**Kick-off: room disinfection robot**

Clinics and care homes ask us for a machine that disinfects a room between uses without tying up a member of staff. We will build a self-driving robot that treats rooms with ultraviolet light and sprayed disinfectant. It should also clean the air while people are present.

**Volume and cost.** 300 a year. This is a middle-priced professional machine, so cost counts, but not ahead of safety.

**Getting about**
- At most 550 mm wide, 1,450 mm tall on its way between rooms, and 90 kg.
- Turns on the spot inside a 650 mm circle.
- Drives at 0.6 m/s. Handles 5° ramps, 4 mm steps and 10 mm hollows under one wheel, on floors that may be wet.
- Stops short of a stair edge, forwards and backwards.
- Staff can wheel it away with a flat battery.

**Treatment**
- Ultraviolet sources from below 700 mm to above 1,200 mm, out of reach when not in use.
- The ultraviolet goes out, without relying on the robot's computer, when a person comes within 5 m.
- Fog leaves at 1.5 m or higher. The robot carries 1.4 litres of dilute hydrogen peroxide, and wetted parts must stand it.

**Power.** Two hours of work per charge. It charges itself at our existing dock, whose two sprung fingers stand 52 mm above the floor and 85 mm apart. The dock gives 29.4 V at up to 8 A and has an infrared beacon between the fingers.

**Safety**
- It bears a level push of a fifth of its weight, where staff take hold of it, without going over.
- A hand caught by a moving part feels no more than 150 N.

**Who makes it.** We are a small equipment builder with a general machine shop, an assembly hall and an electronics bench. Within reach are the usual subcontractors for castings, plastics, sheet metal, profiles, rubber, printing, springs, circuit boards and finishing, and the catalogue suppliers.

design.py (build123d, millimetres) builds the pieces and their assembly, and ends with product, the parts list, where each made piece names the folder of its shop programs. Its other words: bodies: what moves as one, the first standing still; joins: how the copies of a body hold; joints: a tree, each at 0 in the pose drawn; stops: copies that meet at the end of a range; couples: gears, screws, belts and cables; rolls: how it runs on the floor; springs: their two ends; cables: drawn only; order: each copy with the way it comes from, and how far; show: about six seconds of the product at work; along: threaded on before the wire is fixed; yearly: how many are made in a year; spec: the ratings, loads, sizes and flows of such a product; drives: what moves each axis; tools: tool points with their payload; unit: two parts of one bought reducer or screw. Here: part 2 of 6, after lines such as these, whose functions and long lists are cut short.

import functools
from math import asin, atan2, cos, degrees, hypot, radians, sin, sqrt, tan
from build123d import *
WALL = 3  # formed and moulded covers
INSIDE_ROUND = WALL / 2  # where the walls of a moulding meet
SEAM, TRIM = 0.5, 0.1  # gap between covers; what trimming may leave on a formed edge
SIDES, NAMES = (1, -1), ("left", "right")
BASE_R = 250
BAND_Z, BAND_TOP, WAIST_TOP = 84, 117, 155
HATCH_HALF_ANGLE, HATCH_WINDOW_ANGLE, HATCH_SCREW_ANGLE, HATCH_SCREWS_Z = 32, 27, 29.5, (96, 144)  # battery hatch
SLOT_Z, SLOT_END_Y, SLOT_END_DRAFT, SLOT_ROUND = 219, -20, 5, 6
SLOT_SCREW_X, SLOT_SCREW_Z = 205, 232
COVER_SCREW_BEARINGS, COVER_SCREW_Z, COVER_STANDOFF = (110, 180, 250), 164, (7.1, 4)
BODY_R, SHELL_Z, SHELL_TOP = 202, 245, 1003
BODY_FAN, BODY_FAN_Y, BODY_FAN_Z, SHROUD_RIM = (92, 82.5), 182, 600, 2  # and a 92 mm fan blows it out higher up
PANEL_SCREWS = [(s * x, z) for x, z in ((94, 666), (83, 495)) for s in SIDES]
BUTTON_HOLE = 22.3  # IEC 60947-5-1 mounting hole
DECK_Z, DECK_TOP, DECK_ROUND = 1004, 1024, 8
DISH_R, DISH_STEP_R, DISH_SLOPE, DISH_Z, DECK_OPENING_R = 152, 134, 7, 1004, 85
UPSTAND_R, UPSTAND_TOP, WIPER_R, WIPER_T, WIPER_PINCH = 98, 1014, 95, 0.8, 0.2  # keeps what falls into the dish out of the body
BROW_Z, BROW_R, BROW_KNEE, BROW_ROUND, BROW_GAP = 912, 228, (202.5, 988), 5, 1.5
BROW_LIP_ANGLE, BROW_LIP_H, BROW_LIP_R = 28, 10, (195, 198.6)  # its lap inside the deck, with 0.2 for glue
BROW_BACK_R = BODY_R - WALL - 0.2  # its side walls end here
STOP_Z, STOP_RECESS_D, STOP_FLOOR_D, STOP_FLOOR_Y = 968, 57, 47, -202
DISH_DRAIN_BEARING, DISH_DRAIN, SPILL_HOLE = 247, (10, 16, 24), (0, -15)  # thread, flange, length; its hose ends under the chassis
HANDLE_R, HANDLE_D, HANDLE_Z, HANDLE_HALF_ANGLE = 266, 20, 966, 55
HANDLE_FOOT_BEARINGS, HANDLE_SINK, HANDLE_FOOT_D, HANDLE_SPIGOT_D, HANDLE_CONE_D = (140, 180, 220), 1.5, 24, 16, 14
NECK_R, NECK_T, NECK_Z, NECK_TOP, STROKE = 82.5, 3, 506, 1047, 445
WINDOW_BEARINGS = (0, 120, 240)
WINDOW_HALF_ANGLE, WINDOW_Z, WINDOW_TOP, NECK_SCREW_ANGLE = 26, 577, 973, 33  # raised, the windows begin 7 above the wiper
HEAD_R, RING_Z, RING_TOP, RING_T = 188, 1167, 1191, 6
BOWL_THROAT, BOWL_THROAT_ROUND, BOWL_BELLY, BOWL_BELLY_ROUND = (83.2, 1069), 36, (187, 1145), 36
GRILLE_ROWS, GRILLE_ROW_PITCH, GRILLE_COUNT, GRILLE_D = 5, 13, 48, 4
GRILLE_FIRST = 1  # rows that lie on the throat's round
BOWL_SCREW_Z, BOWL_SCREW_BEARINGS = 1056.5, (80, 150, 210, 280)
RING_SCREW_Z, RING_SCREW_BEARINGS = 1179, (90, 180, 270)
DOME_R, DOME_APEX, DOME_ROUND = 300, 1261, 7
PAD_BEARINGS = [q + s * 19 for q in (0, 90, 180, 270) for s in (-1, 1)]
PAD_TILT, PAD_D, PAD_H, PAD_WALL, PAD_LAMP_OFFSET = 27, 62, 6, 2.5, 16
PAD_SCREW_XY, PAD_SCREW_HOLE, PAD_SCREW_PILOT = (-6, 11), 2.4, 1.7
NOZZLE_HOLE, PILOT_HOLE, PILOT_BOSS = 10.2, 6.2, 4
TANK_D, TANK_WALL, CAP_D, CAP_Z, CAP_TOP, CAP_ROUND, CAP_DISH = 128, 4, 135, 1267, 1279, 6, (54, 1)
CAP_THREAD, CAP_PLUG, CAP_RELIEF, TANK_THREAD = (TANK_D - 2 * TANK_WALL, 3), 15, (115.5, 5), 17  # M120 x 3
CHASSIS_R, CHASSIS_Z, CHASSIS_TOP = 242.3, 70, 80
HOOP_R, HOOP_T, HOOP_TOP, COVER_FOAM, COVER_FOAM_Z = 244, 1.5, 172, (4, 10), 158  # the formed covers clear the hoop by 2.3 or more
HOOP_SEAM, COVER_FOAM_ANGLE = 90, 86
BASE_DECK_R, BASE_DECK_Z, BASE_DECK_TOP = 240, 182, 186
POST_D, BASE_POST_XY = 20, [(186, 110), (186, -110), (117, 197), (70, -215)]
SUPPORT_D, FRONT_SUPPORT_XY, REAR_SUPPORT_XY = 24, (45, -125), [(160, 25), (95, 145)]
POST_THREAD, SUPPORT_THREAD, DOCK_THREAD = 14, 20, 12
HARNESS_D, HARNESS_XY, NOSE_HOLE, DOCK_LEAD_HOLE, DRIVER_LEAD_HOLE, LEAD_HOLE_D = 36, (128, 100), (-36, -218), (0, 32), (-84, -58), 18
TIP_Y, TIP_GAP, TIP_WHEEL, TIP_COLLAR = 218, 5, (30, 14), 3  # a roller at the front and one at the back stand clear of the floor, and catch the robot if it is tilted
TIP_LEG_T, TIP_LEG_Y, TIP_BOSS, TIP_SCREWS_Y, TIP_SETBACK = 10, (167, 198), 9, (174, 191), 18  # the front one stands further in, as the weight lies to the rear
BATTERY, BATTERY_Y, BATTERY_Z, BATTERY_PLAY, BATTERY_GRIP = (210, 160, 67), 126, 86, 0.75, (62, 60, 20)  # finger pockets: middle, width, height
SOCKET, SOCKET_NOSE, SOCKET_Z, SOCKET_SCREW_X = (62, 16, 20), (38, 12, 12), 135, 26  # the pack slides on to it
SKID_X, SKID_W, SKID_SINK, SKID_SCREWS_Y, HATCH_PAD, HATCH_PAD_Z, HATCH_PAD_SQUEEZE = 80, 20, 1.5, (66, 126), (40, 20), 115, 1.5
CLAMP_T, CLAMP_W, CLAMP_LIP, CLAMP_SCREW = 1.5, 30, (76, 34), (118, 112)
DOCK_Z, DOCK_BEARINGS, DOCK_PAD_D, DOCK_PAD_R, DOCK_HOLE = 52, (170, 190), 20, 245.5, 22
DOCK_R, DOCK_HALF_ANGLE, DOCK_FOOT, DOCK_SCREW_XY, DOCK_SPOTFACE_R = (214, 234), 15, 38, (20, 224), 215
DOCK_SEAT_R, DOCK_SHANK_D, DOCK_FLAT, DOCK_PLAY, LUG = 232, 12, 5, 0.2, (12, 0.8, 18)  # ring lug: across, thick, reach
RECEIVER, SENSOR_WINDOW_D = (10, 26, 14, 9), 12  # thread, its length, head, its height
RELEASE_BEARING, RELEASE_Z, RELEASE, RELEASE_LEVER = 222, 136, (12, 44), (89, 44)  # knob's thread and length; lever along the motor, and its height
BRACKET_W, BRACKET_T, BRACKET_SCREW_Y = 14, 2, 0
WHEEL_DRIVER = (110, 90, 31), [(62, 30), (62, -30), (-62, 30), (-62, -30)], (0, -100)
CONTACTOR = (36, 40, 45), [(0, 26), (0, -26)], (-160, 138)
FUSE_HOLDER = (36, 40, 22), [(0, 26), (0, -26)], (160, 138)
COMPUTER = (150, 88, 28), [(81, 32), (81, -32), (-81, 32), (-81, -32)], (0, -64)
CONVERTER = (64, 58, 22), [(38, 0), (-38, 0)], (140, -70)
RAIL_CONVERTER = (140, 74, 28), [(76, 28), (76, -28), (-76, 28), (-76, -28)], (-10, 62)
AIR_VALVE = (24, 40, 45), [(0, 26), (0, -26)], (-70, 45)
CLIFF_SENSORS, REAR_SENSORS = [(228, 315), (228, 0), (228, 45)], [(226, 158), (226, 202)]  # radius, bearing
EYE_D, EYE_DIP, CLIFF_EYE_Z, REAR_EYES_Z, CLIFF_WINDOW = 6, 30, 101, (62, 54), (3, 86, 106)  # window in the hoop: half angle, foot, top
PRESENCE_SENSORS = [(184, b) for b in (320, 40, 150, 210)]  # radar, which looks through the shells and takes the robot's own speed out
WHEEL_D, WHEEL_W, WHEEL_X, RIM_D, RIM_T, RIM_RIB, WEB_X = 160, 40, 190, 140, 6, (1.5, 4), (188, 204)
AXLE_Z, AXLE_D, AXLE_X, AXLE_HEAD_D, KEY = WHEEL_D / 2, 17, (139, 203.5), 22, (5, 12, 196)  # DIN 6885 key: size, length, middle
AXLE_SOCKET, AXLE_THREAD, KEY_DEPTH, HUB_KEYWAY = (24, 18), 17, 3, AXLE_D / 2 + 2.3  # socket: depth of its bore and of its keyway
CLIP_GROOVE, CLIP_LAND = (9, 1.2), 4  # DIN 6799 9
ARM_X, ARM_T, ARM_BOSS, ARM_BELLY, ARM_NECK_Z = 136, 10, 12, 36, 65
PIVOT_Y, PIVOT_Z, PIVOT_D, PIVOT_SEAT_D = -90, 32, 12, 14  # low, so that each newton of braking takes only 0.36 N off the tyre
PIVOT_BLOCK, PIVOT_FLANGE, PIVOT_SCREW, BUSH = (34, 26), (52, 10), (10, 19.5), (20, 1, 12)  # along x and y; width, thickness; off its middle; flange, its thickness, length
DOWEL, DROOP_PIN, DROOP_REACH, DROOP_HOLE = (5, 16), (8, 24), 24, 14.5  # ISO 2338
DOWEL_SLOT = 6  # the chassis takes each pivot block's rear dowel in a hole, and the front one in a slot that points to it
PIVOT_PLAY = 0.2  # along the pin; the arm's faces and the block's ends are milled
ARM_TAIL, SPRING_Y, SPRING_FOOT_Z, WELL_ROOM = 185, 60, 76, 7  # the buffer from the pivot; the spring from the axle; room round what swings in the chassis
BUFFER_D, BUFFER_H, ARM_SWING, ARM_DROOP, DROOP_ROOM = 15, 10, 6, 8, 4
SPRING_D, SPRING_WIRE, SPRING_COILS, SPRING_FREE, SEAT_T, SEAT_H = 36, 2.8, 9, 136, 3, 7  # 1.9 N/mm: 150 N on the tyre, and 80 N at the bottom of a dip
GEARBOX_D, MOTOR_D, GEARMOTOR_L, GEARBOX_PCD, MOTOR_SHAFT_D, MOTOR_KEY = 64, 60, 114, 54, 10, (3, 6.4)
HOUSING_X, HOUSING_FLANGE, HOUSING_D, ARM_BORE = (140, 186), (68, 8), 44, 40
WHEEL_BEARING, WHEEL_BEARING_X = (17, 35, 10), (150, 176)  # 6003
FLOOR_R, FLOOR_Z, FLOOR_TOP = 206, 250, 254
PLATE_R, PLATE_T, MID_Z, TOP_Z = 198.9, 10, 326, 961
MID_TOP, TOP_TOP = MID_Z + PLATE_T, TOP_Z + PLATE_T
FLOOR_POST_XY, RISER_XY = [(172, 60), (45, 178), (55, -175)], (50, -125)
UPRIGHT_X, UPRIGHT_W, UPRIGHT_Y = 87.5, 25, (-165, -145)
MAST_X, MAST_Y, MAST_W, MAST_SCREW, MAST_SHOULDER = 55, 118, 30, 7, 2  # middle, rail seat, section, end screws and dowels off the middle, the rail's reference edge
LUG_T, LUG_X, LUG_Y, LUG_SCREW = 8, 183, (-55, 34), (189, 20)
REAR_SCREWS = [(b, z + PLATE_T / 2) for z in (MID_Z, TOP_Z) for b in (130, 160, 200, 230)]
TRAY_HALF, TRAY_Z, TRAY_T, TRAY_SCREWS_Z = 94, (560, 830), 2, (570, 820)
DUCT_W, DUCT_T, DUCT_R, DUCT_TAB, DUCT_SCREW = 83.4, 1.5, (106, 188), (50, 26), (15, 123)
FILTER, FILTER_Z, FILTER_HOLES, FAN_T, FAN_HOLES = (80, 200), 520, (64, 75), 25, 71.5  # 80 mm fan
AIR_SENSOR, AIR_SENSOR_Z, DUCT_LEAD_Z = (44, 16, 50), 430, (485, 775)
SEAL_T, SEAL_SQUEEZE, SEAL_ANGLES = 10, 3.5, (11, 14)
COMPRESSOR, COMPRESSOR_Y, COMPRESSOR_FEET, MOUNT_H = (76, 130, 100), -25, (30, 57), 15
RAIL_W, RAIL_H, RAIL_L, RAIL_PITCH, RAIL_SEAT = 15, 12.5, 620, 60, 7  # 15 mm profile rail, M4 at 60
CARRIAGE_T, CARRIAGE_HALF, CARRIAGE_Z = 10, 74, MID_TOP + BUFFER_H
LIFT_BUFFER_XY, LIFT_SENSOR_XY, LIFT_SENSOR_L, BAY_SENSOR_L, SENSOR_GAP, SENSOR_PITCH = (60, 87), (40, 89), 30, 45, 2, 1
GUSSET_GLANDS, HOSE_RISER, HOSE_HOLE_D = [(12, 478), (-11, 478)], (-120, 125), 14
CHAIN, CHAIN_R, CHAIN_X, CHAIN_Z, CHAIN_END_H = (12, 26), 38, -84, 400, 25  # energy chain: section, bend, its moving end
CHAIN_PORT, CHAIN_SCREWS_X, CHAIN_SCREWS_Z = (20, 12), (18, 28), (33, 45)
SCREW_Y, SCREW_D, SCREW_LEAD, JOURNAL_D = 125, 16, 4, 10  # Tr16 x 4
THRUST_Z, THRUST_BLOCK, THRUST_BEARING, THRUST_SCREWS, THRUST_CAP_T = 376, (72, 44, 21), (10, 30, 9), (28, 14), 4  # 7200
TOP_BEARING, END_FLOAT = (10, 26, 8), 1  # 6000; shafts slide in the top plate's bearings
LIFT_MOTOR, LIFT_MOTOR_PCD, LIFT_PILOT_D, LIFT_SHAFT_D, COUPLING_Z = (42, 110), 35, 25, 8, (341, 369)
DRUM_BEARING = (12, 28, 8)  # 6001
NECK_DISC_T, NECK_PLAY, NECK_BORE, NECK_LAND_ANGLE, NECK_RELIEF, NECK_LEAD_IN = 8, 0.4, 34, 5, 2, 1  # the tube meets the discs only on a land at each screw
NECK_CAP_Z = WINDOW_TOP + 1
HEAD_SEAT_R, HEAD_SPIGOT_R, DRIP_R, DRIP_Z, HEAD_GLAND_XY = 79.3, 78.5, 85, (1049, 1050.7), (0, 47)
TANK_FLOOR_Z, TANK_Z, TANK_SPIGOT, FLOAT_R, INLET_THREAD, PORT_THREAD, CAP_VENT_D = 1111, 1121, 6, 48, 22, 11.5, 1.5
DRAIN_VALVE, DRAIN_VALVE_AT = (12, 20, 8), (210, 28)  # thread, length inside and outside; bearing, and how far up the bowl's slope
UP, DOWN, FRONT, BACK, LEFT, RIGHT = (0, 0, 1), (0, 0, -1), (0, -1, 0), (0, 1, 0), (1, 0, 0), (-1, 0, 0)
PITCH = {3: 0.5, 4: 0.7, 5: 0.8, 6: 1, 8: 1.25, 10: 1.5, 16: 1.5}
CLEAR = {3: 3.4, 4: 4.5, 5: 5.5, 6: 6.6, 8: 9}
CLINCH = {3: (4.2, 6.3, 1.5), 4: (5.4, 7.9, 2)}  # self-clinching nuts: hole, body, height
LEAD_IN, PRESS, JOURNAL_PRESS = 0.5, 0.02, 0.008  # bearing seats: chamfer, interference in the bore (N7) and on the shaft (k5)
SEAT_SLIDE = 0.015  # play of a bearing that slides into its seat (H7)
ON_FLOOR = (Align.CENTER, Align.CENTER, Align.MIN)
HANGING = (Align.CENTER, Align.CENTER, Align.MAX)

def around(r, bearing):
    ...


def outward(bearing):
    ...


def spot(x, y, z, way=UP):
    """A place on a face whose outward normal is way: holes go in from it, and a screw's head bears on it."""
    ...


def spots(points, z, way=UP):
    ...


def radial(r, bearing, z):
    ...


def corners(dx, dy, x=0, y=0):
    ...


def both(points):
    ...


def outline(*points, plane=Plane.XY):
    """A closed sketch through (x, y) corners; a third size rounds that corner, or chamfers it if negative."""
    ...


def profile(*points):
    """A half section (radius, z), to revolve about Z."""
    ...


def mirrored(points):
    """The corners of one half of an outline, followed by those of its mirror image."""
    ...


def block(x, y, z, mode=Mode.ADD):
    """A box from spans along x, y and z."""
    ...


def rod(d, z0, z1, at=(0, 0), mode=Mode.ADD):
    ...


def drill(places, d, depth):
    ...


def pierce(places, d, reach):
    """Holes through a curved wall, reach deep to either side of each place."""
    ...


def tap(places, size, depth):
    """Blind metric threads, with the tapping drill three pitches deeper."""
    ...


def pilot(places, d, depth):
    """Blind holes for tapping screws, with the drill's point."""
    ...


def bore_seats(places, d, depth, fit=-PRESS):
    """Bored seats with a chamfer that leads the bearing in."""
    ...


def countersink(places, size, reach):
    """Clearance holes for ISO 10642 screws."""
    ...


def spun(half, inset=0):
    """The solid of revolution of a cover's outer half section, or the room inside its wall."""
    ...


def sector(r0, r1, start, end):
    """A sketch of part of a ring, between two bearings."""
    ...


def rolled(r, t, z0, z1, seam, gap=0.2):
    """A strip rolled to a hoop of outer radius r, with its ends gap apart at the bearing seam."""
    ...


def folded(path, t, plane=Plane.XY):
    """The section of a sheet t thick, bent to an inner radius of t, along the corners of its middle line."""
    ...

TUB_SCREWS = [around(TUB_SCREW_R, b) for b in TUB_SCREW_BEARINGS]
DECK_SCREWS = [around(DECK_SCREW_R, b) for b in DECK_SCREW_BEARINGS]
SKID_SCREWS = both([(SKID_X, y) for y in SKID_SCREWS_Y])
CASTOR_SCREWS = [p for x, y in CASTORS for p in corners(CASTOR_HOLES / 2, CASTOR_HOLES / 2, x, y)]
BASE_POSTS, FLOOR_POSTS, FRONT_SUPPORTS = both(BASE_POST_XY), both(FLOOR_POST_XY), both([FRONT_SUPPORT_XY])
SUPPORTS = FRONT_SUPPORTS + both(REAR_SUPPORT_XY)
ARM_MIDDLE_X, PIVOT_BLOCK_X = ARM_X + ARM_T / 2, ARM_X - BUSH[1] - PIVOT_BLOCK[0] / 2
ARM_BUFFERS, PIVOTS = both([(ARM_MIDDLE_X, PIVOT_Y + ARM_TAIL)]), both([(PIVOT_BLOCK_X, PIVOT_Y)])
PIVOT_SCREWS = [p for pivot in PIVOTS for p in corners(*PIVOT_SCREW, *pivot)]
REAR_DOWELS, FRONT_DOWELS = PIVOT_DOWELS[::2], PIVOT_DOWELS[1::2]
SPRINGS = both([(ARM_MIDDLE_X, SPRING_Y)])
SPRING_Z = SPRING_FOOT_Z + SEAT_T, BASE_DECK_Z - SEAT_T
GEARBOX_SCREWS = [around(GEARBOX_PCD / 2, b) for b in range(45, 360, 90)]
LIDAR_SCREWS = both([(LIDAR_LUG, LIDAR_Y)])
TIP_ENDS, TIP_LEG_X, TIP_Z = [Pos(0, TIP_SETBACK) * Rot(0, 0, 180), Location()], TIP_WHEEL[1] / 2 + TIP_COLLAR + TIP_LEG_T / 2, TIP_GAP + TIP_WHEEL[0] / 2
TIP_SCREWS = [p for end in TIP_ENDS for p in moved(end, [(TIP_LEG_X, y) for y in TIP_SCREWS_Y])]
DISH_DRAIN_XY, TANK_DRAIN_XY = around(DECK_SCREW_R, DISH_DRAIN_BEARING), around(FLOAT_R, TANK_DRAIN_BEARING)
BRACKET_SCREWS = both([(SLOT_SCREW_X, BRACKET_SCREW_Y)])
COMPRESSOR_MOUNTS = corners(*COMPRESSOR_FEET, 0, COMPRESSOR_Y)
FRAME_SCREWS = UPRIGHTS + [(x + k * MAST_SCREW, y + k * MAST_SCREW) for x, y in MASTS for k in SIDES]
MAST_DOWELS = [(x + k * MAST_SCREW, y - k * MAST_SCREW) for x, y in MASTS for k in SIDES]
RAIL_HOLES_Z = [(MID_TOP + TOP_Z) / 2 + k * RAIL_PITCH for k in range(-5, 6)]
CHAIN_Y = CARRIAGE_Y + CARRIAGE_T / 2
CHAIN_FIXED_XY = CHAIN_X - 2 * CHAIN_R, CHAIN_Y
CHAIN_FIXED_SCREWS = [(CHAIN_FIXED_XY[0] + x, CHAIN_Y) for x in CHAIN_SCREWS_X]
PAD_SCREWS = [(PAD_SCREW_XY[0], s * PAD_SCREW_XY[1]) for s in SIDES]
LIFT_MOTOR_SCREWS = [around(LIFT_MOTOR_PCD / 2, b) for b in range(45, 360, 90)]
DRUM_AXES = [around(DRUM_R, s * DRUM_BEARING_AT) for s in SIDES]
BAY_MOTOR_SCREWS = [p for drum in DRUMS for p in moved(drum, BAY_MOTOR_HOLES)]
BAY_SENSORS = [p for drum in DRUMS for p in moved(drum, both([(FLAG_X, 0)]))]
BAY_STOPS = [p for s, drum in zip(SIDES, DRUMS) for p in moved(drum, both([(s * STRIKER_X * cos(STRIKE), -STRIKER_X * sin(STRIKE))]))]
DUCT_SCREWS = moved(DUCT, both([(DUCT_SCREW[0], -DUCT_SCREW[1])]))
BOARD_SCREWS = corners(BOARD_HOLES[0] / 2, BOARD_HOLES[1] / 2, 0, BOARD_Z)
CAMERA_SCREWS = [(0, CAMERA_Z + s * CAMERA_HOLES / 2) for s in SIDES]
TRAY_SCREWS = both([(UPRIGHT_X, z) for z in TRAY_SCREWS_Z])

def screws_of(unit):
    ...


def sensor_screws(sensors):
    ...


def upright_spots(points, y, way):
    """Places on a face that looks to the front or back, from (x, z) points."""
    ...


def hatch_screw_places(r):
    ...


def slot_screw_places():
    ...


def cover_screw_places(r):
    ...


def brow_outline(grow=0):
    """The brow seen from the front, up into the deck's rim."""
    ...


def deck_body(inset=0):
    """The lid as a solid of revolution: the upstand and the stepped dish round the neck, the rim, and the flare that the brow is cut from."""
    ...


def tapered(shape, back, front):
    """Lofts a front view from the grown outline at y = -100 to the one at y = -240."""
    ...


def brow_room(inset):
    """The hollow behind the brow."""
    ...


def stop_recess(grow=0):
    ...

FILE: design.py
def deck_room(inset):
    """The room behind the brow's walls, with its corners rounded."""
    with BuildPart() as room:
        add(deck_body(inset))
        add(brow_room(inset + 1), mode=Mode.INTERSECT)
        fillet([e for e in room.edges(Select.NEW) if hypot(e.position_at(0.5).X, e.position_at(0.5).Y) > BROW_LIP_R[0] and e.center().Z < DECK_Z + WALL], INSIDE_ROUND)
        rod(2 * BROW_BACK_R, BROW_Z - 20, DECK_TOP)
        add(stop_recess(inset), mode=Mode.SUBTRACT)
        fillet(room.edges(Select.NEW), INSIDE_ROUND)
    return room.part


def make_top_deck():
    with BuildPart() as deck:
        add(deck_body())
        add(deck_body(WALL), mode=Mode.SUBTRACT)
        split(bisect_by=Plane.XY.offset(DISH_Z - WALL - 1))
        with BuildSketch(Plane.XY.offset(DECK_Z)):
            Circle(BASE_R)
            Circle(DISH_R + 10, mode=Mode.SUBTRACT)
        extrude(amount=-2 * WALL, mode=Mode.SUBTRACT)
        rod(2 * DECK_OPENING_R, DISH_Z, DECK_TOP, mode=Mode.SUBTRACT)
        pierce(spots(DECK_SCREWS, DISH_Z), CLEAR[4], 2 * WALL)
        pierce(spots([DISH_DRAIN_XY], DISH_Z), DISH_DRAIN[0] + 0.5, 2 * WALL)
    return deck.part


def make_brow():
    """It carries the stop button. Its lip is bonded inside the deck's rim; the joint is filled, and both are painted as one."""
    (back, lap), top = BROW_LIP_R, DECK_Z + BROW_LIP_H
    lip = profile((back, DECK_Z - WALL), (BODY_R - 1, DECK_Z - 2 * WALL), (BODY_R - 1, DECK_Z), (lap, DECK_Z), (lap - 0.4, top), (back, top - 0.5))
    with BuildPart() as brow:
        add(deck_body())
        add(tapered(brow_outline, 2, -1), mode=Mode.INTERSECT)
        rim = [e for e in brow.edges() if hypot(e.position_at(0.5).X, e.position_at(0.5).Y) > BODY_R - 1 and e.geom_type != GeomType.CIRCLE or e.center().Z < BROW_Z + 2 and e.center().Y < -BODY_R]
        fillet([e for e in rim if e.center().Z < DECK_Z], BROW_ROUND)
        split(bisect_by=Plane.XY.offset(DECK_Z), keep=Keep.BOTTOM)
        add(deck_room(WALL), mode=Mode.SUBTRACT)
        revolve(Rot(0, 0, -90 - BROW_LIP_ANGLE) * lip, Axis.Z, 2 * BROW_LIP_ANGLE)
        fillet(brow.edges(Select.NEW).filter_by(GeomType.CIRCLE).sort_by(Axis.Z)[0], INSIDE_ROUND)  # under the lip
        add(stop_recess(), mode=Mode.SUBTRACT)
        drill([spot(0, STOP_FLOOR_Y, STOP_Z, FRONT)], BUTTON_HOLE, 2 * WALL)
    return brow.part


def handle_screw_places():
    return [radial(HANDLE_R + HANDLE_D / 2 - HANDLE_SINK, b, HANDLE_Z) for b in HANDLE_FOOT_BEARINGS]


def handle_seat_places():
    return [radial(HANDLE_R - HANDLE_D / 2, b, HANDLE_Z) * Rot(180, 0, 0) for b in HANDLE_FOOT_BEARINGS]


def make_handle_rail():
    with BuildPart() as rail:
        with BuildSketch(Plane.XZ.rotated((0, 0, 90 - HANDLE_HALF_ANGLE))):
            with Locations((HANDLE_R, HANDLE_Z)):
                Circle(HANDLE_D / 2)
        revolve(axis=Axis.Z, revolution_arc=2 * HANDLE_HALF_ANGLE)
        chamfer([e for f in rail.faces().filter_by(GeomType.PLANE) for e in f.edges()], 1)
        countersink(handle_screw_places(), 6, HANDLE_D)
        with Locations(*[p * Pos(0, 0, 1) for p in handle_seat_places()]):
            Cone(1, HANDLE_CONE_D / 2 + 1, HANDLE_CONE_D / 2, align=HANGING, mode=Mode.SUBTRACT)
    return rail.part


def make_handle_foot():
    """Its spigot stands on the top plate's rim, through the shell; its cone seats in the rail."""
    bore, collar, rail, cone = CLEAR[6] / 2, BODY_R - PLATE_R + SEAM, HANDLE_R - HANDLE_D / 2 - PLATE_R, HANDLE_CONE_D / 2
    with BuildPart() as foot:
        revolve(profile((bore, 0), (HANDLE_SPIGOT_D / 2, 0, -0.5), (HANDLE_SPIGOT_D / 2, collar), (HANDLE_FOOT_D / 2, collar, -0.5), (HANDLE_FOOT_D / 2, collar + 16),
                        (cone, rail), (cone - 3, rail + 3), (bore, rail + 3)), Axis.Z)
    return foot.part


# ---------------------------------------------------------------- neck and head covers
def neck_screw_places():
    """Two above each window, into the cap, and two below it, into the foot."""
    levels = NECK_CAP_Z + NECK_DISC_T / 2, NECK_Z + NECK_DISC_T / 2 + 0.5
    return [radial(NECK_R - 0.1, b + s * NECK_SCREW_ANGLE, z) for z in levels for b in WINDOW_BEARINGS for s in SIDES]


def make_neck_tube():
    with BuildPart() as tube:
        add(rolled(NECK_R, NECK_T, NECK_Z, NECK_TOP, seam=180))
        for bearing in WINDOW_BEARINGS:
            extrude(Pos(0, 0, WINDOW_Z) * sector(NECK_R / 2, NECK_R + 5, bearing - WINDOW_HALF_ANGLE, bearing + WINDOW_HALF_ANGLE), WINDOW_TOP - WINDOW_Z, UP, mode=Mode.SUBTRACT)
        countersink(neck_screw_places(), 3, 2 * NECK_T)
    return tube.part


def bowl_body(inset=0, past=15):
    half = [(NECK_R - 0.03 * past, NECK_TOP - past), (*BOWL_THROAT, BOWL_THROAT_ROUND), (*BOWL_BELLY, BOWL_BELLY_ROUND), (HEAD_R + 0.05 * past, RING_Z + past)]
    return spun(half, inset)


def bowl_slope():
    return atan2(BOWL_BELLY[1] - BOWL_THROAT[1], BOWL_BELLY[0] - BOWL_THROAT[0])


def drain_valve_place():
    (bearing, along), slope = DRAIN_VALVE_AT, bowl_slope()
    return spot(*around(BOWL_THROAT[0] + along * cos(slope), bearing), BOWL_THROAT[1] + along * sin(slope), (*around(sin(slope), bearing), -cos(slope)))


def grille_places():
    """Columns of five holes, square to the bowl's wall; the drain valve takes the place of a few at the back."""
    slope, valve = bowl_slope(), drain_valve_place().position
    turn = radians(88) - slope
    knee = BOWL_THROAT_ROUND * tan(turn / 2)  # the throat's round ends this far up the slope
    places = []
    for row in range(GRILLE_ROWS):
        along = knee + GRILLE_ROW_PITCH * (row - GRILLE_FIRST)
        back = max(knee - along, 0) / BOWL_THROAT_ROUND
        run = max(along, knee)
        r = BOWL_THROAT[0] + run * cos(slope) - BOWL_THROAT_ROUND * (sin(slope + back) - sin(slope))
        z = BOWL_THROAT[1] + run * sin(slope) - BOWL_THROAT_ROUND * (cos(slope) - cos(slope + back))
        for k in range(GRILLE_COUNT):
            bearing = k * 360 / GRILLE_COUNT
            places.append(spot(*around(r, bearing), z, (*around(sin(slope + back), bearing), -cos(slope + back))))
    return [p for p in places if (p.position - valve).length > DRAIN_VALVE[0] + GRILLE_D / 2]


def bowl_screw_places():
    return [radial(NECK_R + 1.3, b, BOWL_SCREW_Z) for b in BOWL_SCREW_BEARINGS]


def make_head_bowl():
    with BuildPart() as bowl:
        add(bowl_body())
        add(bowl_body(WALL), mode=Mode.SUBTRACT)
        rod(2 * BASE_R, DRIP_Z[1] + TRIM, RING_Z - TRIM, mode=Mode.INTERSECT)
        pierce(grille_places(), GRILLE_D, 1.5 * WALL)
        pierce(bowl_screw_places(), CLEAR[3], 2 * WALL)
        pierce([drain_valve_place()], DRAIN_VALVE[0] + 0.5, 2 * WALL)
    return bowl.part


def ring_screw_places():
    return [radial(HEAD_R, b, RING_SCREW_Z) for b in RING_SCREW_BEARINGS]


def make_light_ring():
    with BuildPart() as ring:
        add(rolled(HEAD_R, RING_T, RING_Z, RING_TOP, seam=195))
        pierce(ring_screw_places(), CLEAR[3], 2 * RING_T)
    return ring.part


def dome_body(inset=0, past=10):
    foot = HEAD_R - 1
    with BuildPart() as body:
        with BuildSketch(Plane.XZ) as section:
            with Locations((0, DOME_APEX - DOME_R)):
                Circle(DOME_R - inset)
            lean = 0.05
            Polygon(*mirrored([(foot - inset + lean * past, RING_TOP - past), (foot - inset - lean * 80, RING_TOP + 80)]), align=None, mode=Mode.INTERSECT)
            fillet(section.vertices().filter_by(lambda v: v.Y > RING_TOP - past + 1 and abs(v.X) > HEAD_R / 2), DOME_ROUND - inset)
            split(bisect_by=Plane.YZ)
        revolve(axis=Axis.Z)
    return body.part


def pad_places():
    """On the dome's outer face; x points down the slope."""
    return [Pos(0, 0, DOME_APEX - DOME_R) * Rot(0, 0, b - 90) * Rot(0, PAD_TILT, 0) * Pos(0, 0, DOME_R) for b in PAD_BEARINGS]


def make_head_dome():
    with BuildPart() as dome:
        add(dome_body())
        add(dome_body(WALL), mode=Mode.SUBTRACT)
        split(bisect_by=Plane.XY.offset(RING_TOP + TRIM))
        rod(TANK_D + 2, RING_TOP, DOME_APEX + 1, mode=Mode.SUBTRACT)
        pierce(pad_places(), 10.5, 2 * WALL)
        pierce([p * Pos(PAD_LAMP_OFFSET, 0) for p in pad_places()], 9.8, 2 * WALL)
        pierce([p * Pos(x, y) for p in pad_places() for x, y in PAD_SCREWS], PAD_SCREW_PILOT, 2 * WALL)
    return dome.part


def pad_body(inset=0):
    with BuildPart() as body:
        revolve(profile((0, -3), (PAD_D / 2 - inset, -3), (PAD_D / 2 - 2 - inset, PAD_H - inset, 4 - inset), (0, PAD_H - inset)), Axis.Z)
    return body.part


def make_nozzle_pad():
    with BuildPart() as pad:
        add(pad_body())
        add(pad_body(PAD_WALL), mode=Mode.SUBTRACT)
        with Locations((0, 0, -3)):
            Cone(NOZZLE_HOLE / 2 + 1.4, NOZZLE_HOLE / 2 + 1.6, PAD_H + 2, align=ON_FLOOR)
            with Locations(*PAD_SCREWS):
                Cone(PAD_SCREW_HOLE / 2 + 1.2, PAD_SCREW_HOLE / 2 + 1.4, PAD_H + 2, align=ON_FLOOR)
        with Locations((0, 0, -DOME_R)):
            Sphere(DOME_R, mode=Mode.SUBTRACT)
        with Locations((PAD_LAMP_OFFSET, 0, -PILOT_BOSS)):  # through the dome: it clocks the pad and seats the lamp's nut
            Cone(PILOT_HOLE / 2 + 1.4, PILOT_HOLE / 2 + 1.6, PAD_H + PILOT_BOSS - 1, align=ON_FLOOR)
        drill([spot(0, 0, PAD_H)], NOZZLE_HOLE, PAD_H + 3)
        drill(spots(PAD_SCREWS, PAD_H), PAD_SCREW_HOLE, PAD_H + 3)
        drill([spot(PAD_LAMP_OFFSET, 0, PAD_H)], PILOT_HOLE, PAD_H + PILOT_BOSS)
    return pad.part


def make_filler_cap():
    """Screws into the tank until it meets the rim; the pin hole lets air in."""
    r, neck, foot, dish = CAP_THREAD[0] / 2, CAP_RELIEF[0] / 2, CAP_Z - CAP_PLUG, CAP_TOP - CAP_DISH[1]
    plug = [(0, dish - TANK_WALL), (neck - TANK_WALL, dish - TANK_WALL), (neck - TANK_WALL, foot), (r, foot, -2), (r, CAP_Z - CAP_RELIEF[1]), (neck, CAP_Z - CAP_RELIEF[1]), (neck, CAP_Z)]
    with BuildPart() as cap:
        revolve(profile(*plug, (CAP_D / 2, CAP_Z, -0.5), (CAP_D / 2, CAP_TOP, CAP_ROUND), (CAP_DISH[0] + 4, CAP_TOP), (CAP_DISH[0], dish), (0, dish)), Axis.Z)
        drill([spot(0, 0, dish)], CAP_VENT_D, TANK_WALL)
    return cap.part


# ---------------------------------------------------------------- base
def holes(points, d):
    """Round holes in the sketch that is being drawn."""
    with Locations(*points):
        Circle(d / 2, mode=Mode.SUBTRACT)


def wheel_well(side):
    """The module comes out through it downward. It is notched for the hub's screw, and widened for the spring."""
    inner, outer, hub = ARM_X - GEARMOTOR_L - 4, WHEEL_X + WHEEL_W / 2 + 4, WHEEL_X + WHEEL_W / 2 + 4 + WELL_ROOM
    motor, tyre, spring = GEARBOX_D / 2 + WELL_ROOM + 1, WHEEL_D / 2 + WELL_ROOM, ARM_MIDDLE_X - SPRING_D / 2 - WELL_ROOM
    arm, tread = ARM_BELLY + 2 * WELL_ROOM, WHEEL_X - WHEEL_W / 2 - 5
    front = [(inner, -motor, 6), (ARM_X - 6, -motor, 4), (ARM_X - 6, -arm, 4), (tread, -arm, 6), (tread, -tyre, 6), (outer, -tyre, 6)]
    notch = [(outer, -18, 3), (hub, -18, 3), (hub, 18, 3), (outer, 18, 3)]
    rear = [(outer, tyre + DROOP_ROOM, 6), (tread, tyre + DROOP_ROOM, 6), (tread - 2 * DROOP_ROOM, tyre, 6)]
    return outline(*[(side * x, y, r) for x, y, r in [*front, *notch, *rear, (spring, tyre, 6), (spring, motor, 6), (inner, motor, 6)]])


def make_chassis_plate():
    with BuildPart() as plate:
        with BuildSketch(Plane.XY.offset(CHASSIS_Z)):
            Circle(CHASSIS_R)
            for side in SIDES:
                add(wheel_well(side), mode=Mode.SUBTRACT)
            holes(BASE_POSTS, CLEAR[6])
            holes(PIVOT_SCREWS, 6)
            holes(REAR_DOWELS, DOWEL[0] + PRESS)
            with Locations(*FRONT_DOWELS):
                SlotOverall(DOWEL_SLOT, DOWEL[0] + PRESS, rotation=90, mode=Mode.SUBTRACT)
            holes(CASTOR_SCREWS + ARM_BUFFERS + TUB_SCREWS + both([CLAMP_SCREW]), 5)
            holes(screws_of(WHEEL_DRIVER) + screws_of(CONTACTOR) + screws_of(FUSE_HOLDER) + SKID_SCREWS + sensor_screws(CLIFF_SENSORS + REAR_SENSORS), 4)
            holes(both([DOCK_SCREW_XY]), CLEAR[4])
            holes(TIP_SCREWS, CLEAR[5])
            holes([NOSE_HOLE, DOCK_LEAD_HOLE, DRIVER_LEAD_HOLE, SPILL_HOLE], LEAD_HOLE_D)
        extrude(amount=CHASSIS_TOP - CHASSIS_Z)
    return plate.part


def hoop_windows():
    """For the battery and the cliff sensors: from bearing, to bearing, foot, top."""
    half, foot, top = CLIFF_WINDOW
    return [(180 - HATCH_WINDOW_ANGLE, 180 + HATCH_WINDOW_ANGLE, BAND_Z, WAIST_TOP), *[(b - half, b + half, foot, top) for _, b in CLIFF_SENSORS]]


def make_hoop():
    """Welded round the chassis plate; it carries the dark band, the waist ring and the rear cover, and centres the shoulder cover by a strip of foam."""
    with BuildPart() as hoop:
        add(rolled(HOOP_R, HOOP_T, CHASSIS_Z, HOOP_TOP, seam=HOOP_SEAM))
        for start, end, foot, top in hoop_windows():
            extrude(Pos(0, 0, foot) * sector(CHASSIS_R - 5, BASE_R, start, end), top - foot, UP, mode=Mode.SUBTRACT)
        pierce(hatch_screw_places(HOOP_R), CLINCH[4][0], 3 * HOOP_T)
        pierce(cover_screw_places(HOOP_R), COVER_STANDOFF[0], 3 * HOOP_T)
        pierce([radial(HOOP_R, RELEASE_BEARING, RELEASE_Z)], RELEASE[0] + 0.5, 3 * HOOP_T)
    return hoop.part

def make_tip_leg():
    """It hangs under the chassis, and at the back reaches out under the dock block."""
    (inner, outer), nose, foot = TIP_LEG_Y, TIP_Y + TIP_BOSS, TIP_Z - TIP_BOSS
    with BuildPart() as leg:
        with BuildSketch(Plane.YZ):
            add(outline((inner, CHASSIS_Z), (inner, CHASSIS_Z - 22, 10), (outer, foot, 10), (nose, foot, 8), (nose, TIP_Z + TIP_BOSS, 8), (outer, DOCK_FOOT - 4, 6), (outer, CHASSIS_Z)))
            holes([(TIP_Y, TIP_Z)], 8)
        extrude(amount=TIP_LEG_T / 2, both=True)
        tap(spots([(0, y) for y in TIP_SCREWS_Y], CHASSIS_Z), 5, 12)
    return leg.part


def make_base_deck():
    with BuildPart() as deck:
        with BuildSketch(Plane.XY.offset(BASE_DECK_Z)):
            Circle(BASE_DECK_R)
            holes(BASE_POSTS, CLEAR[6])
            holes(SUPPORTS, CLEAR[8])
            holes(SPRINGS + BRACKET_SCREWS + LIDAR_SCREWS + screws_of(COMPUTER) + screws_of(CONVERTER) + screws_of(RAIL_CONVERTER), 4)
            holes(both([HARNESS_XY]), HARNESS_D)
            holes([NOSE_HOLE, DISH_DRAIN_XY], LEAD_HOLE_D)
        extrude(amount=BASE_DECK_TOP - BASE_DECK_Z)
    return deck.part


def post(d, length, size, depth):
    """A turned post with a thread in each end."""
    with BuildPart() as piece:
        revolve(profile((0, 0), (d / 2, 0, -0.5), (d / 2, length, -0.5), (0, length)), Axis.Z)
        tap([spot(0, 0, 0, DOWN), spot(0, 0, length)], size, depth)
    return piece.part


def make_base_post():
    return post(POST_D, BASE_DECK_Z - CHASSIS_TOP, 6, POST_THREAD)


def make_floor_post():
    return post(POST_D, MID_Z - FLOOR_TOP, 6, POST_THREAD)


def make_body_support():
    return post(SUPPORT_D, FLOOR_Z - BASE_DECK_TOP, 8, SUPPORT_THREAD)


def socket_screw_places(y, way):
    return upright_spots(both([(SOCKET_SCREW_X, SOCKET_Z)]), y, way)


def socket_nose(y0, y1, play=0, mode=Mode.ADD):
    block((-SOCKET_NOSE[0] / 2 - play, SOCKET_NOSE[0] / 2 + play), (y0, y1), (SOCKET_Z - SOCKET_NOSE[2] / 2 - play, SOCKET_Z + SOCKET_NOSE[2] / 2 + play), mode)


def make_battery_clamp():
    """A hat that the pack slides under, as far as the lip that carries its socket."""
    t, top = CLAMP_T, BATTERY_Z + BATTERY[2] + BATTERY_PLAY + CLAMP_T / 2
    x, y = BATTERY[0] / 2 + BATTERY_PLAY + t / 2, BATTERY_Y - BATTERY[1] / 2 - t / 2
    with BuildPart() as clamp:
        hat = mirrored([(CLAMP_SCREW[0] + 9, CHASSIS_TOP + t / 2), (x, CHASSIS_TOP + t / 2), (x, top)])
        extrude(folded(hat, t, Plane.XZ.offset(-CLAMP_SCREW[1])), CLAMP_W / 2, both=True)
        extrude(folded([(y, top - CLAMP_LIP[1]), (y, top), (CLAMP_SCREW[1], top)], t, Plane.YZ), CLAMP_LIP[0] / 2, both=True)
        pierce(spots(both([CLAMP_SCREW]), CHASSIS_TOP), CLEAR[5], 2 * t)
        pierce(socket_screw_places(y, BACK), CLEAR[3], t)
        socket_nose(y - t, y + t, 0.5, Mode.SUBTRACT)
    return clamp.part


def skid_screw_places():
    return spots([(0, y) for y in SKID_SCREWS_Y], BATTERY_Z - SKID_SINK)


def make_battery_skid():
    """Lifts the pack over the hatch's sill."""
    with BuildPart() as skid:
        block((-SKID_W / 2, SKID_W / 2), (BATTERY_Y - BATTERY[1] / 2, BATTERY_Y + BATTERY[1] / 2), (CHASSIS_TOP, BATTERY_Z))
        countersink(skid_screw_places(), 4, BATTERY_Z - CHASSIS_TOP)
    return skid.part


def make_hatch_pad():
    """Presses the pack against the clamp's lip."""
    with BuildPart() as pad:
        with BuildSketch():
            Circle(HOOP_R)
            with Locations((0, BATTERY_Y + BATTERY[1] / 2 - HATCH_PAD_SQUEEZE)):
                Rectangle(HATCH_PAD[0], BASE_R, align=(Align.CENTER, Align.MIN), mode=Mode.INTERSECT)
        extrude(amount=HATCH_PAD[1])
    return pad.part


def dock_places(r):
    """On the axes of the two contacts, pointing outward; x is up."""
    return [Location(Plane((*around(r, b), DOCK_Z), x_dir=UP, z_dir=outward(b))) for b in DOCK_BEARINGS]


def dock_shank(play=0):
    """The section of a contact's shank: its flat keeps it from turning."""
    with BuildSketch() as section:
        Circle(DOCK_SHANK_D / 2 + play)
        split(bisect_by=Plane.YZ.offset(DOCK_FLAT + play), keep=Keep.BOTTOM)
    return section.sketch


def make_dock_block():
    with BuildPart() as insulator:
        extrude(Pos(0, 0, DOCK_FOOT) * sector(*DOCK_R, 180 - DOCK_HALF_ANGLE, 180 + DOCK_HALF_ANGLE), CHASSIS_Z - DOCK_FOOT, UP)
        for place in dock_places(DOCK_R[1]):
            extrude(place * dock_shank(DOCK_PLAY), 25, both=True, mode=Mode.SUBTRACT)
        drill(dock_places(DOCK_R[1] + 1), DOCK_PAD_D + 0.5, DOCK_R[1] + 1 - DOCK_SEAT_R)
        drill([radial(DOCK_R[1] + 1, 180, DOCK_Z)], RECEIVER[0] + 2 * DOCK_PLAY, 25)
        with Locations(*[Rot(0, 0, b) * Pos(0, -DOCK_SPOTFACE_R, DOCK_Z) for b in (*DOCK_BEARINGS, 180)]):  # flats for the clips and the receiver's nut
            Box(DOCK_PAD_D + 2, 5, 2 * (CHASSIS_Z - DOCK_FOOT), align=(Align.CENTER, Align.MIN, Align.CENTER), mode=Mode.SUBTRACT)
        drill(spots(both([DOCK_SCREW_XY]), CHASSIS_Z), 3.3, 15)
    return insulator.part


def make_dock_contact():
    """The pad that the dock's spring fingers meet through the tub. A clip keeps its shank in the block, and the lead's lug is screwed to the shank's end,
    so that no plastic lies in the joint. Zero is the pad's back."""
    r, height, clip = DOCK_SHANK_D / 2, DOCK_PAD_R - DOCK_SEAT_R, DOCK_SPOTFACE_R - DOCK_PLAY - DOCK_SEAT_R
    groove, end = [(r, clip - CLIP_GROOVE[1]), (CLIP_GROOVE[0] / 2, clip - CLIP_GROOVE[1]), (CLIP_GROOVE[0] / 2, clip), (r, clip)], clip - CLIP_LAND
    with BuildPart() as contact:
        revolve(profile((0, end), (r, end, -0.3), *groove, (r, 0), (DOCK_PAD_D / 2, 0, -0.5), (DOCK_PAD_D / 2, height, -1), (0, height)), Axis.Z)
        block((DOCK_FLAT, r + 1), (-r, r), (end, 0), Mode.SUBTRACT)
        tap([spot(0, 0, end, DOWN)], 5, DOCK_THREAD)
    return contact.part


def make_slot_bracket():
    t, lean = BRACKET_T, tan(radians(SLOT_END_DRAFT))
    y = lambda z: SLOT_END_Y + WALL + (z - SLOT_Z + WALL) * lean + t / 2 * hypot(1, lean)
    foot, head = BASE_DECK_TOP + t / 2, SLOT_SCREW_Z + 6
    with BuildPart() as bracket:
        extrude(folded([(BRACKET_SCREW_Y + 8, foot), (y(foot), foot), (y(head), head)], t, Plane.YZ), BRACKET_W / 2, both=True)
        pierce([spot(0, BRACKET_SCREW_Y, foot)], CLEAR[4], t)
        drill([Pos(-SLOT_SCREW_X, 0) * slot_screw_places()[0]], CLINCH[4][0], WALL + 2 * t)
    return bracket.part


# ---------------------------------------------------------------- wheel modules
def make_swing_arm():
    """Its tail meets the buffer under the chassis after ARM_SWING upward; a pin over the pivot ends the way down."""
    swing = radians(ARM_SWING)
    tail = PIVOT_Z + (CHASSIS_Z - BUFFER_H - PIVOT_Z - (ARM_TAIL + BUFFER_D / 2) * tan(swing)) * cos(swing)
    front, back, top, foot, seat = PIVOT_Y - ARM_BOSS, PIVOT_Y + ARM_TAIL + ARM_BOSS, AXLE_Z + ARM_BELLY, PIVOT_Z - ARM_BOSS, SPRING_Y + SPRING_D / 2 - 4
    with BuildPart() as arm:
        with BuildSketch(Plane.YZ):
            add(outline((front, foot, 10), (PIVOT_Y + ARM_BOSS, foot, 20), (-ARM_BELLY, PIVOT_Z, 20), (back, PIVOT_Z, 2), (back, tail, 2), (seat, tail, 6), (seat, SPRING_FOOT_Z, 2), (ARM_BELLY, SPRING_FOOT_Z, 3),
                        (ARM_BELLY, top, 22), (-ARM_BELLY, top, 22), (-ARM_BELLY, ARM_NECK_Z, 6), (front, ARM_NECK_Z, 6)))
            holes([(0, AXLE_Z)], ARM_BORE)
            holes([(y, AXLE_Z + z) for y, z in GEARBOX_SCREWS], CLEAR[5])
            holes([(PIVOT_Y, PIVOT_Z)], PIVOT_SEAT_D)
            holes([(PIVOT_Y, PIVOT_Z + DROOP_REACH)], DROOP_PIN[0] - PRESS)
        extrude(amount=ARM_T / 2, both=True)
        tap([spot(0, SPRING_Y, SPRING_FOOT_Z)], 4, 7)
    return arm.part


def pivot_block_section():
    """A tee, with the chassis at zero."""
    (flange, t), web = PIVOT_FLANGE, PIVOT_BLOCK[1] / 2
    return mirrored([(flange / 2, 0), (flange / 2, -t), (web, -t, 1), (web, PIVOT_Z - CHASSIS_Z - web, 6)])


def make_pivot_block():
    """It hangs under the chassis, where two dowels set the wheel's direction. The arm's droop pin meets the back of its upper hole."""
    swing, z = radians(ARM_DROOP), PIVOT_Z - CHASSIS_Z
    with BuildPart() as pivot:
        extrude(outline(*pivot_block_section(), plane=Plane.YZ), PIVOT_BLOCK[0] / 2, both=True)
        pierce([spot(0, 0, z, LEFT)], PIVOT_SEAT_D, PIVOT_BLOCK[0])
        pierce([spot(0, DROOP_REACH * sin(swing) - (DROOP_HOLE - DROOP_PIN[0]) / 2, z + DROOP_REACH * cos(swing), LEFT)], DROOP_HOLE, PIVOT_BLOCK[0])
        drill(spots(corners(*PIVOT_SCREW), 0), CLEAR[6], PIVOT_FLANGE[1])
        drill(spots([(0, k * PIVOT_SCREW[1]) for k in SIDES], 0), DOWEL[0] - PRESS, PIVOT_FLANGE[1])
    return pivot.part


def make_pivot_pin():
    """Pressed into the arm; it runs in two bushes, and an E-clip keeps it there. Zero is the arm's outer face."""
    r, seat, clip = PIVOT_D / 2 - 0.02, PIVOT_SEAT_D / 2 + 0.02, -ARM_T - PIVOT_BLOCK[0] - 2 * BUSH[1] - PIVOT_PLAY
    groove = [(r, clip - CLIP_GROOVE[1]), (CLIP_GROOVE[0] / 2, clip - CLIP_GROOVE[1]), (CLIP_GROOVE[0] / 2, clip), (r, clip)]
    with BuildPart() as pin:
        revolve(profile((0, clip - CLIP_LAND), (r, clip - CLIP_LAND, -0.8), *groove, (r, -ARM_T), (seat, -ARM_T, -0.4), (seat, 0), (9, 0), (9, 2.5, -0.5), (0, 2.5)), Axis.Z)
    return pin.part


def make_wheel_housing():
    """Zero is the arm's outer face."""
    face = ARM_X + ARM_T
    start, end, (flange_d, flange_t), seat = HOUSING_X[0] - face, HOUSING_X[1] - face, HOUSING_FLANGE, (WHEEL_BEARING[1] - PRESS) / 2
    inner, outer, spigot = WHEEL_BEARING_X[0] + WHEEL_BEARING[2] - face, WHEEL_BEARING_X[1] - face, ARM_BORE / 2 - 0.02
    with BuildPart() as housing:
        revolve(profile((seat, start, -0.5), (spigot, start, -0.5), (spigot, 0), (flange_d / 2, 0, -0.5), (flange_d / 2, flange_t, -0.5), (HOUSING_D / 2, flange_t), (HOUSING_D / 2, end, -0.5),
                        (seat, end, -0.5), (seat, outer), (seat - 2, outer), (seat - 2, inner), (seat, inner)), Axis.Z)
        drill(spots(GEARBOX_SCREWS, flange_t), CLEAR[5], flange_t)
    return housing.part


def key_outline():
    with BuildSketch(Plane((AXLE_D / 2 - KEY_DEPTH, 0, KEY[2] - AXLE_X[0]), x_dir=UP, z_dir=LEFT)) as key:
        SlotOverall(KEY[1], KEY[0])
    return key.sketch


def make_axle():
    """The gearbox's keyed shaft enters its head; the hub is keyed to its other end."""
    head, seat_end, end = WHEEL_BEARING_X[0] - AXLE_X[0], HOUSING_X[1] + 1 - AXLE_X[0], AXLE_X[1] - AXLE_X[0]
    r, journal = AXLE_D / 2, (AXLE_D + JOURNAL_PRESS) / 2
    with BuildPart() as axle:
        revolve(profile((0, 0), (AXLE_HEAD_D / 2, 0, -0.5), (AXLE_HEAD_D / 2, head), (journal, head), (journal, seat_end), (r - 0.02, seat_end + 0.5), (r - 0.02, end, -0.8), (0, end)), Axis.Z)
        rod(8 - PITCH[8], 0, end, mode=Mode.SUBTRACT)
        rod(MOTOR_SHAFT_D, 0, AXLE_SOCKET[0], mode=Mode.SUBTRACT)
        rod(8, end - AXLE_THREAD, end, mode=Mode.SUBTRACT)
        block((0, MOTOR_KEY[1]), (-MOTOR_KEY[0] / 2, MOTOR_KEY[0] / 2), (0, AXLE_SOCKET[1]), Mode.SUBTRACT)
        extrude(key_outline(), KEY[0], mode=Mode.SUBTRACT)
    return axle.part


def ring(bore, d, length, edge=0):
    with BuildPart() as piece:
        rim = [(d / 2, 0, -edge), (d / 2, length, -edge)] if edge else [(d / 2, 0), (d / 2, length)]
        revolve(profile((bore / 2, 0), *rim, (bore / 2, length)), Axis.Z)
    return piece.part


def make_bearing_spacer():
    return ring(AXLE_D + 0.2, AXLE_HEAD_D, WHEEL_BEARING_X[1] - WHEEL_BEARING_X[0] - WHEEL_BEARING[2], 0.3)


def make_hub_spacer():
    return ring(AXLE_D + 0.2, AXLE_HEAD_D, WEB_X[0] - HOUSING_X[1])


def rim_rib(r):
    (high, wide), middle = RIM_RIB, WHEEL_W / 2
    return [(r, middle - wide / 2 - high), (r + high, middle - wide / 2), (r + high, middle + wide / 2), (r, middle + wide / 2 + high)]


def make_wheel_hub():
    """Dished round the bearing housing; a rib keeps the tyre on. Zero is the rim's inner edge."""
    inside = WHEEL_X - WHEEL_W / 2
    web, rim = [x - inside for x in WEB_X], RIM_D / 2 - RIM_T
    with BuildPart() as hub:
        revolve(profile((AXLE_D / 2, web[0], -0.5), (rim, web[0], 2), (rim, 0, -0.5), (RIM_D / 2, 0, -1), *rim_rib(RIM_D / 2), (RIM_D / 2, WHEEL_W, -1), (rim, WHEEL_W, -0.5), (rim, web[1], 2), (AXLE_D / 2, web[1], -0.5)), Axis.Z)
        block((0, HUB_KEYWAY), (-KEY[0] / 2, KEY[0] / 2), web, Mode.SUBTRACT)
        drill(spots([around(42, b) for b in range(0, 360, 60)], web[1]), 24, WHEEL_W)
    return hub.part


def make_spring_seat():
    spigot = SPRING_D / 2 - SPRING_WIRE - 0.4
    with BuildPart() as seat:
        revolve(profile((CLEAR[4] / 2, 0), (SPRING_D / 2 + 1, 0, -0.5), (SPRING_D / 2 + 1, SEAT_T), (spigot, SEAT_T), (spigot, SEAT_H, -1), (CLEAR[4] / 2, SEAT_H)), Axis.Z)
    return seat.part


def make_wheel_spring():
    return ring(SPRING_D - 2 * SPRING_WIRE, SPRING_D, SPRING_Z[1] - SPRING_Z[0])


# ---------------------------------------------------------------- body frame
def make_body_floor():
    with BuildPart() as floor:
        with BuildSketch(Plane.XY.offset(FLOOR_Z)):
            Circle(FLOOR_R)
            holes([DISH_DRAIN_XY], LEAD_HOLE_D)
            with Locations((0, FLOOR_R)):  # the lift motor comes out to the back
                SlotCenterToCenter(2 * (FLOOR_R - SCREW_Y), LIFT_MOTOR[0] + 10, rotation=90, mode=Mode.SUBTRACT)
            holes(both([HARNESS_XY]), HARNESS_D)
            holes(SUPPORTS, CLEAR[8])
            holes(FLOOR_POSTS, CLEAR[6])
            holes(COMPRESSOR_MOUNTS + screws_of(AIR_VALVE), 4)
        extrude(amount=FLOOR_TOP - FLOOR_Z)
    return floor.part


def frame_plate_holes():
    """What the mid plate and the top plate have in common."""
    holes(FRAME_SCREWS, CLEAR[6])
    holes(MAST_DOWELS, DOWEL[0] + PRESS)
    holes(DRUM_AXES, DRUM_BEARING[1] - 4)
    holes(both([LIFT_BUFFER_XY]), 5)
    holes([LIFT_SENSOR_XY], 8)
    holes(both([LUG_SCREW]) + DUCT_SCREWS, 4)
    holes(both([RISER_XY]), HARNESS_D)
    holes([HOSE_RISER], HOSE_HOLE_D)
    holes([DISH_DRAIN_XY], LEAD_HOLE_D)


def rear_screw_places(z, r):
    return [radial(r, b, level) for b, level in REAR_SCREWS if z < level < z + PLATE_T]


def make_mid_plate():
    with BuildPart() as plate:
        with BuildSketch(Plane.XY.offset(MID_Z)):
            Circle(PLATE_R)
            with Locations((0, COMPRESSOR_Y)):
                RectangleRounded(COMPRESSOR[0] + 24, COMPRESSOR[1] + 20, 12, mode=Mode.SUBTRACT)
            frame_plate_holes()
            holes(FLOOR_POSTS, CLEAR[6])
            holes(BAY_MOTOR_SCREWS + [(x, SCREW_Y + y) for x, y in LIFT_MOTOR_SCREWS], CLEAR[4])
            holes([(0, SCREW_Y)], LIFT_PILOT_D)
            holes(corners(*THRUST_SCREWS, 0, SCREW_Y), 5)
        extrude(amount=PLATE_T)
        bore_seats(spots(DRUM_AXES, MID_TOP), *DRUM_BEARING[1:], SEAT_SLIDE)  # each drum brings its lower bearing with it
        tap(rear_screw_places(MID_Z, PLATE_R), 4, 11)
    return plate.part


def make_top_plate():
    with BuildPart() as plate:
        with BuildSketch(Plane.XY.offset(TOP_Z)):
            Circle(PLATE_R)
            front = UPRIGHT_Y[0] - 5  # clear of the brow, and notched for the stop button
            add(outline(*mirrored([(BODY_R, -BASE_R), (BODY_R, front), (24, front, 5), (24, UPRIGHT_Y[1] + 20, 8)])), mode=Mode.SUBTRACT)
            holes([(0, 0)], 2 * NECK_R + 10)
            frame_plate_holes()
            holes([(0, SCREW_Y)], TOP_BEARING[1] - 4)
            holes(BAY_SENSORS, 8)
            holes(BAY_STOPS, 5)
            holes(DECK_SCREWS + CHAIN_FIXED_SCREWS + sensor_screws(PRESENCE_SENSORS), 4)
            with Locations(CHAIN_FIXED_XY):
                SlotOverall(CHAIN_PORT[0] + 0.6, CHAIN_PORT[1] + 0.6, rotation=90, mode=Mode.SUBTRACT)
        extrude(amount=PLATE_T)
        bore_seats(spots(DRUM_AXES, TOP_Z, DOWN), *DRUM_BEARING[1:])
        bore_seats([spot(0, SCREW_Y, TOP_Z, DOWN)], *TOP_BEARING[1:])
        tap(rear_screw_places(TOP_Z, PLATE_R), 4, 11)
        tap([radial(PLATE_R, b, HANDLE_Z) for b in HANDLE_FOOT_BEARINGS], 6, 17)
    return plate.part


def make_upright():
    """Drilled to suit either side."""
    depth = UPRIGHT_Y[1] - UPRIGHT_Y[0]
    with BuildPart() as upright:
        block((-UPRIGHT_W / 2, UPRIGHT_W / 2), (-depth / 2, depth / 2), (MID_TOP, TOP_Z))
        tap([spot(0, 0, MID_TOP, DOWN), spot(0, 0, TOP_Z)], 6, 12)
        tap(upright_spots([(x - UPRIGHT_X * (1 if x > 0 else -1), z) for x, z in PANEL_SCREWS], -depth / 2, FRONT), 3, 8)
        tap(upright_spots([(0, z) for z in TRAY_SCREWS_Z], depth / 2, BACK), 4, 10)
    return upright.part


def make_mast():
    """The rail lies on a milled seat, against its shoulder; two dowels in each end set the mast in the frame plates."""
    half, seat = MAST_W / 2, MAST_SHOULDER - MAST_W / 2
    ends = lambda points: spots(points, MID_TOP, DOWN) + spots(points, TOP_Z)
    with BuildPart() as mast:
        block((-half, half), (-half, half), (MID_TOP, TOP_Z))
        block((-half, RAIL_W / 2), (-half, seat), (MID_TOP, TOP_Z), Mode.SUBTRACT)
        tap(ends([(k * MAST_SCREW, k * MAST_SCREW) for k in SIDES]), 6, 12)
        pilot(ends([(k * MAST_SCREW, -k * MAST_SCREW) for k in SIDES]), DOWEL[0] - PRESS, DOWEL[1] / 2 + 0.5)
        tap(upright_spots([(0, z) for z in RAIL_HOLES_Z], seat, FRONT), 4, 11)
    return mast.part


def make_shell_lug():
    """Bonded inside the front shell's edge, and screwed to a frame plate."""
    with BuildPart() as lug:
        with BuildSketch():
            Circle(BODY_R - WALL)
            add(outline((LUG_X, LUG_Y[0], 3), (BODY_R, LUG_Y[0]), (BODY_R, LUG_Y[1]), (LUG_X, LUG_Y[1], 3)), mode=Mode.INTERSECT)
            holes([LUG_SCREW], CLEAR[4])
        extrude(amount=LUG_T / 2, both=True)
    return lug.part


def make_board_tray():
    with BuildPart() as tray:
        with BuildSketch(Plane.XZ.offset(-UPRIGHT_Y[1])):
            with Locations((0, sum(TRAY_Z) / 2)):
                RectangleRounded(2 * TRAY_HALF, TRAY_Z[1] - TRAY_Z[0], 4)
            holes(TRAY_SCREWS, CLEAR[4])
            holes(BOARD_SCREWS, 4.2)
            holes(CAMERA_SCREWS, CLEAR[3])
        extrude(amount=-TRAY_T)
    return tray.part


def filter_screw_places(half_width):
    """On the sides of the filter, from its back and its foot."""
    return [spot(s * half_width, -FILTER_HOLES[0], FILTER[1] / 2 + k * FILTER_HOLES[1], (s, 0, 0)) for s in SIDES for k in SIDES]


def air_sensor_screw_points():
    return both([(AIR_SENSOR[0] / 2 - 7, AIR_SENSOR_Z)])


def make_air_duct():
    """A channel that the rear shell closes; air comes in low, and leaves high. Built at the front."""
    t, web = DUCT_T, -DUCT_R[0] - DUCT_T / 2
    with BuildPart() as duct:
        extrude(folded(mirrored([(DUCT_W / 2 - t / 2, -DUCT_R[1]), (DUCT_W / 2 - t / 2, web)]), t, Plane.XY.offset(MID_TOP + SEAM)), TOP_Z - MID_TOP - 2 * SEAM, UP)
        for z in (MID_TOP, TOP_Z):  # reliefs beside the tabs
            block((-DUCT_TAB[0] / 2 - t, DUCT_TAB[0] / 2 + t), (web - t, web + t), (z - 4 * t, z + 4 * t), Mode.SUBTRACT)
        tabs = [(web - DUCT_TAB[1], MID_TOP + t / 2), (web, MID_TOP + t / 2), (web, TOP_Z - t / 2), (web - DUCT_TAB[1], TOP_Z - t / 2)]
        extrude(folded(tabs, t, Plane.YZ), DUCT_TAB[0] / 2, both=True)
        pierce([spot(s * DUCT_SCREW[0], -DUCT_SCREW[1], z) for s in SIDES for z in (MID_TOP, TOP_Z)], CLEAR[4], 2 * t)
        pierce([Pos(0, web - t / 2, FILTER_Z) * p for p in filter_screw_places(DUCT_W / 2)], CLEAR[4], 2 * t)
        pierce(upright_spots(air_sensor_screw_points(), web, BACK), CLEAR[3], t)
        pierce(upright_spots([(0, z) for z in DUCT_LEAD_Z], web, BACK), LEAD_HOLE_D, t)
    return duct.part


def make_fan_baffle():
    """Lies between filter and fan; its arc presses a foam strip on the rear shell, so that no air goes round."""
    side, back = FILTER[0], -DUCT_R[0] - DUCT_T
    with BuildPart() as baffle:
        with BuildSketch():
            Circle(BODY_R - WALL - SEAL_T + SEAL_SQUEEZE)
            add(outline(*mirrored([(side / 2, -BODY_R), (side / 2, back, 4)])), mode=Mode.INTERSECT)
            holes([(0, back - side / 2)], side - 4)
            holes(corners(FAN_HOLES / 2, FAN_HOLES / 2, 0, back - side / 2), CLEAR[4])
        extrude(amount=DUCT_T)
    return baffle.part


def make_fan_shroud():
    """Bonded inside the rear shell, round the outlet. The body fan draws 15 l/s in at the inlet, past the compressor and up through the mid plate: 150 W warm the inside by 6 K."""
    (side, pitch), half = BODY_FAN, BODY_FAN[0] / 2 + SHROUD_RIM
    with BuildPart() as shroud:
        with BuildSketch(Plane.XZ.offset(-BODY_FAN_Y)):
            RectangleRounded(2 * half, 2 * half, 6)
            holes([(0, 0)], side - 3)
        extrude(amount=BODY_FAN_Y - BODY_R)
        rod(2 * (BODY_R - WALL), -side, side, mode=Mode.INTERSECT)
        drill(upright_spots(corners(pitch / 2, pitch / 2), BODY_FAN_Y, FRONT), 3.3, 9)
    return shroud.part


def make_neck_wiper():
    """A soft lip on the deck's upstand: it sheds drips into the dish, and covers the edge that the windows pass. It is thin and bends aside, so that the neck sinks by its own weight."""
    return ring(2 * (NECK_R - WIPER_PINCH), 2 * WIPER_R, WIPER_T)


# ---------------------------------------------------------------- lift
def target_places():
    return [spot(*LIFT_SENSOR_XY, CARRIAGE_Z, DOWN), spot(*LIFT_SENSOR_XY, NECK_Z)]


def chain_screw_places(x):
    return [spot(x, CHAIN_Y, CHAIN_Z + z, RIGHT) for z in CHAIN_SCREWS_Z]
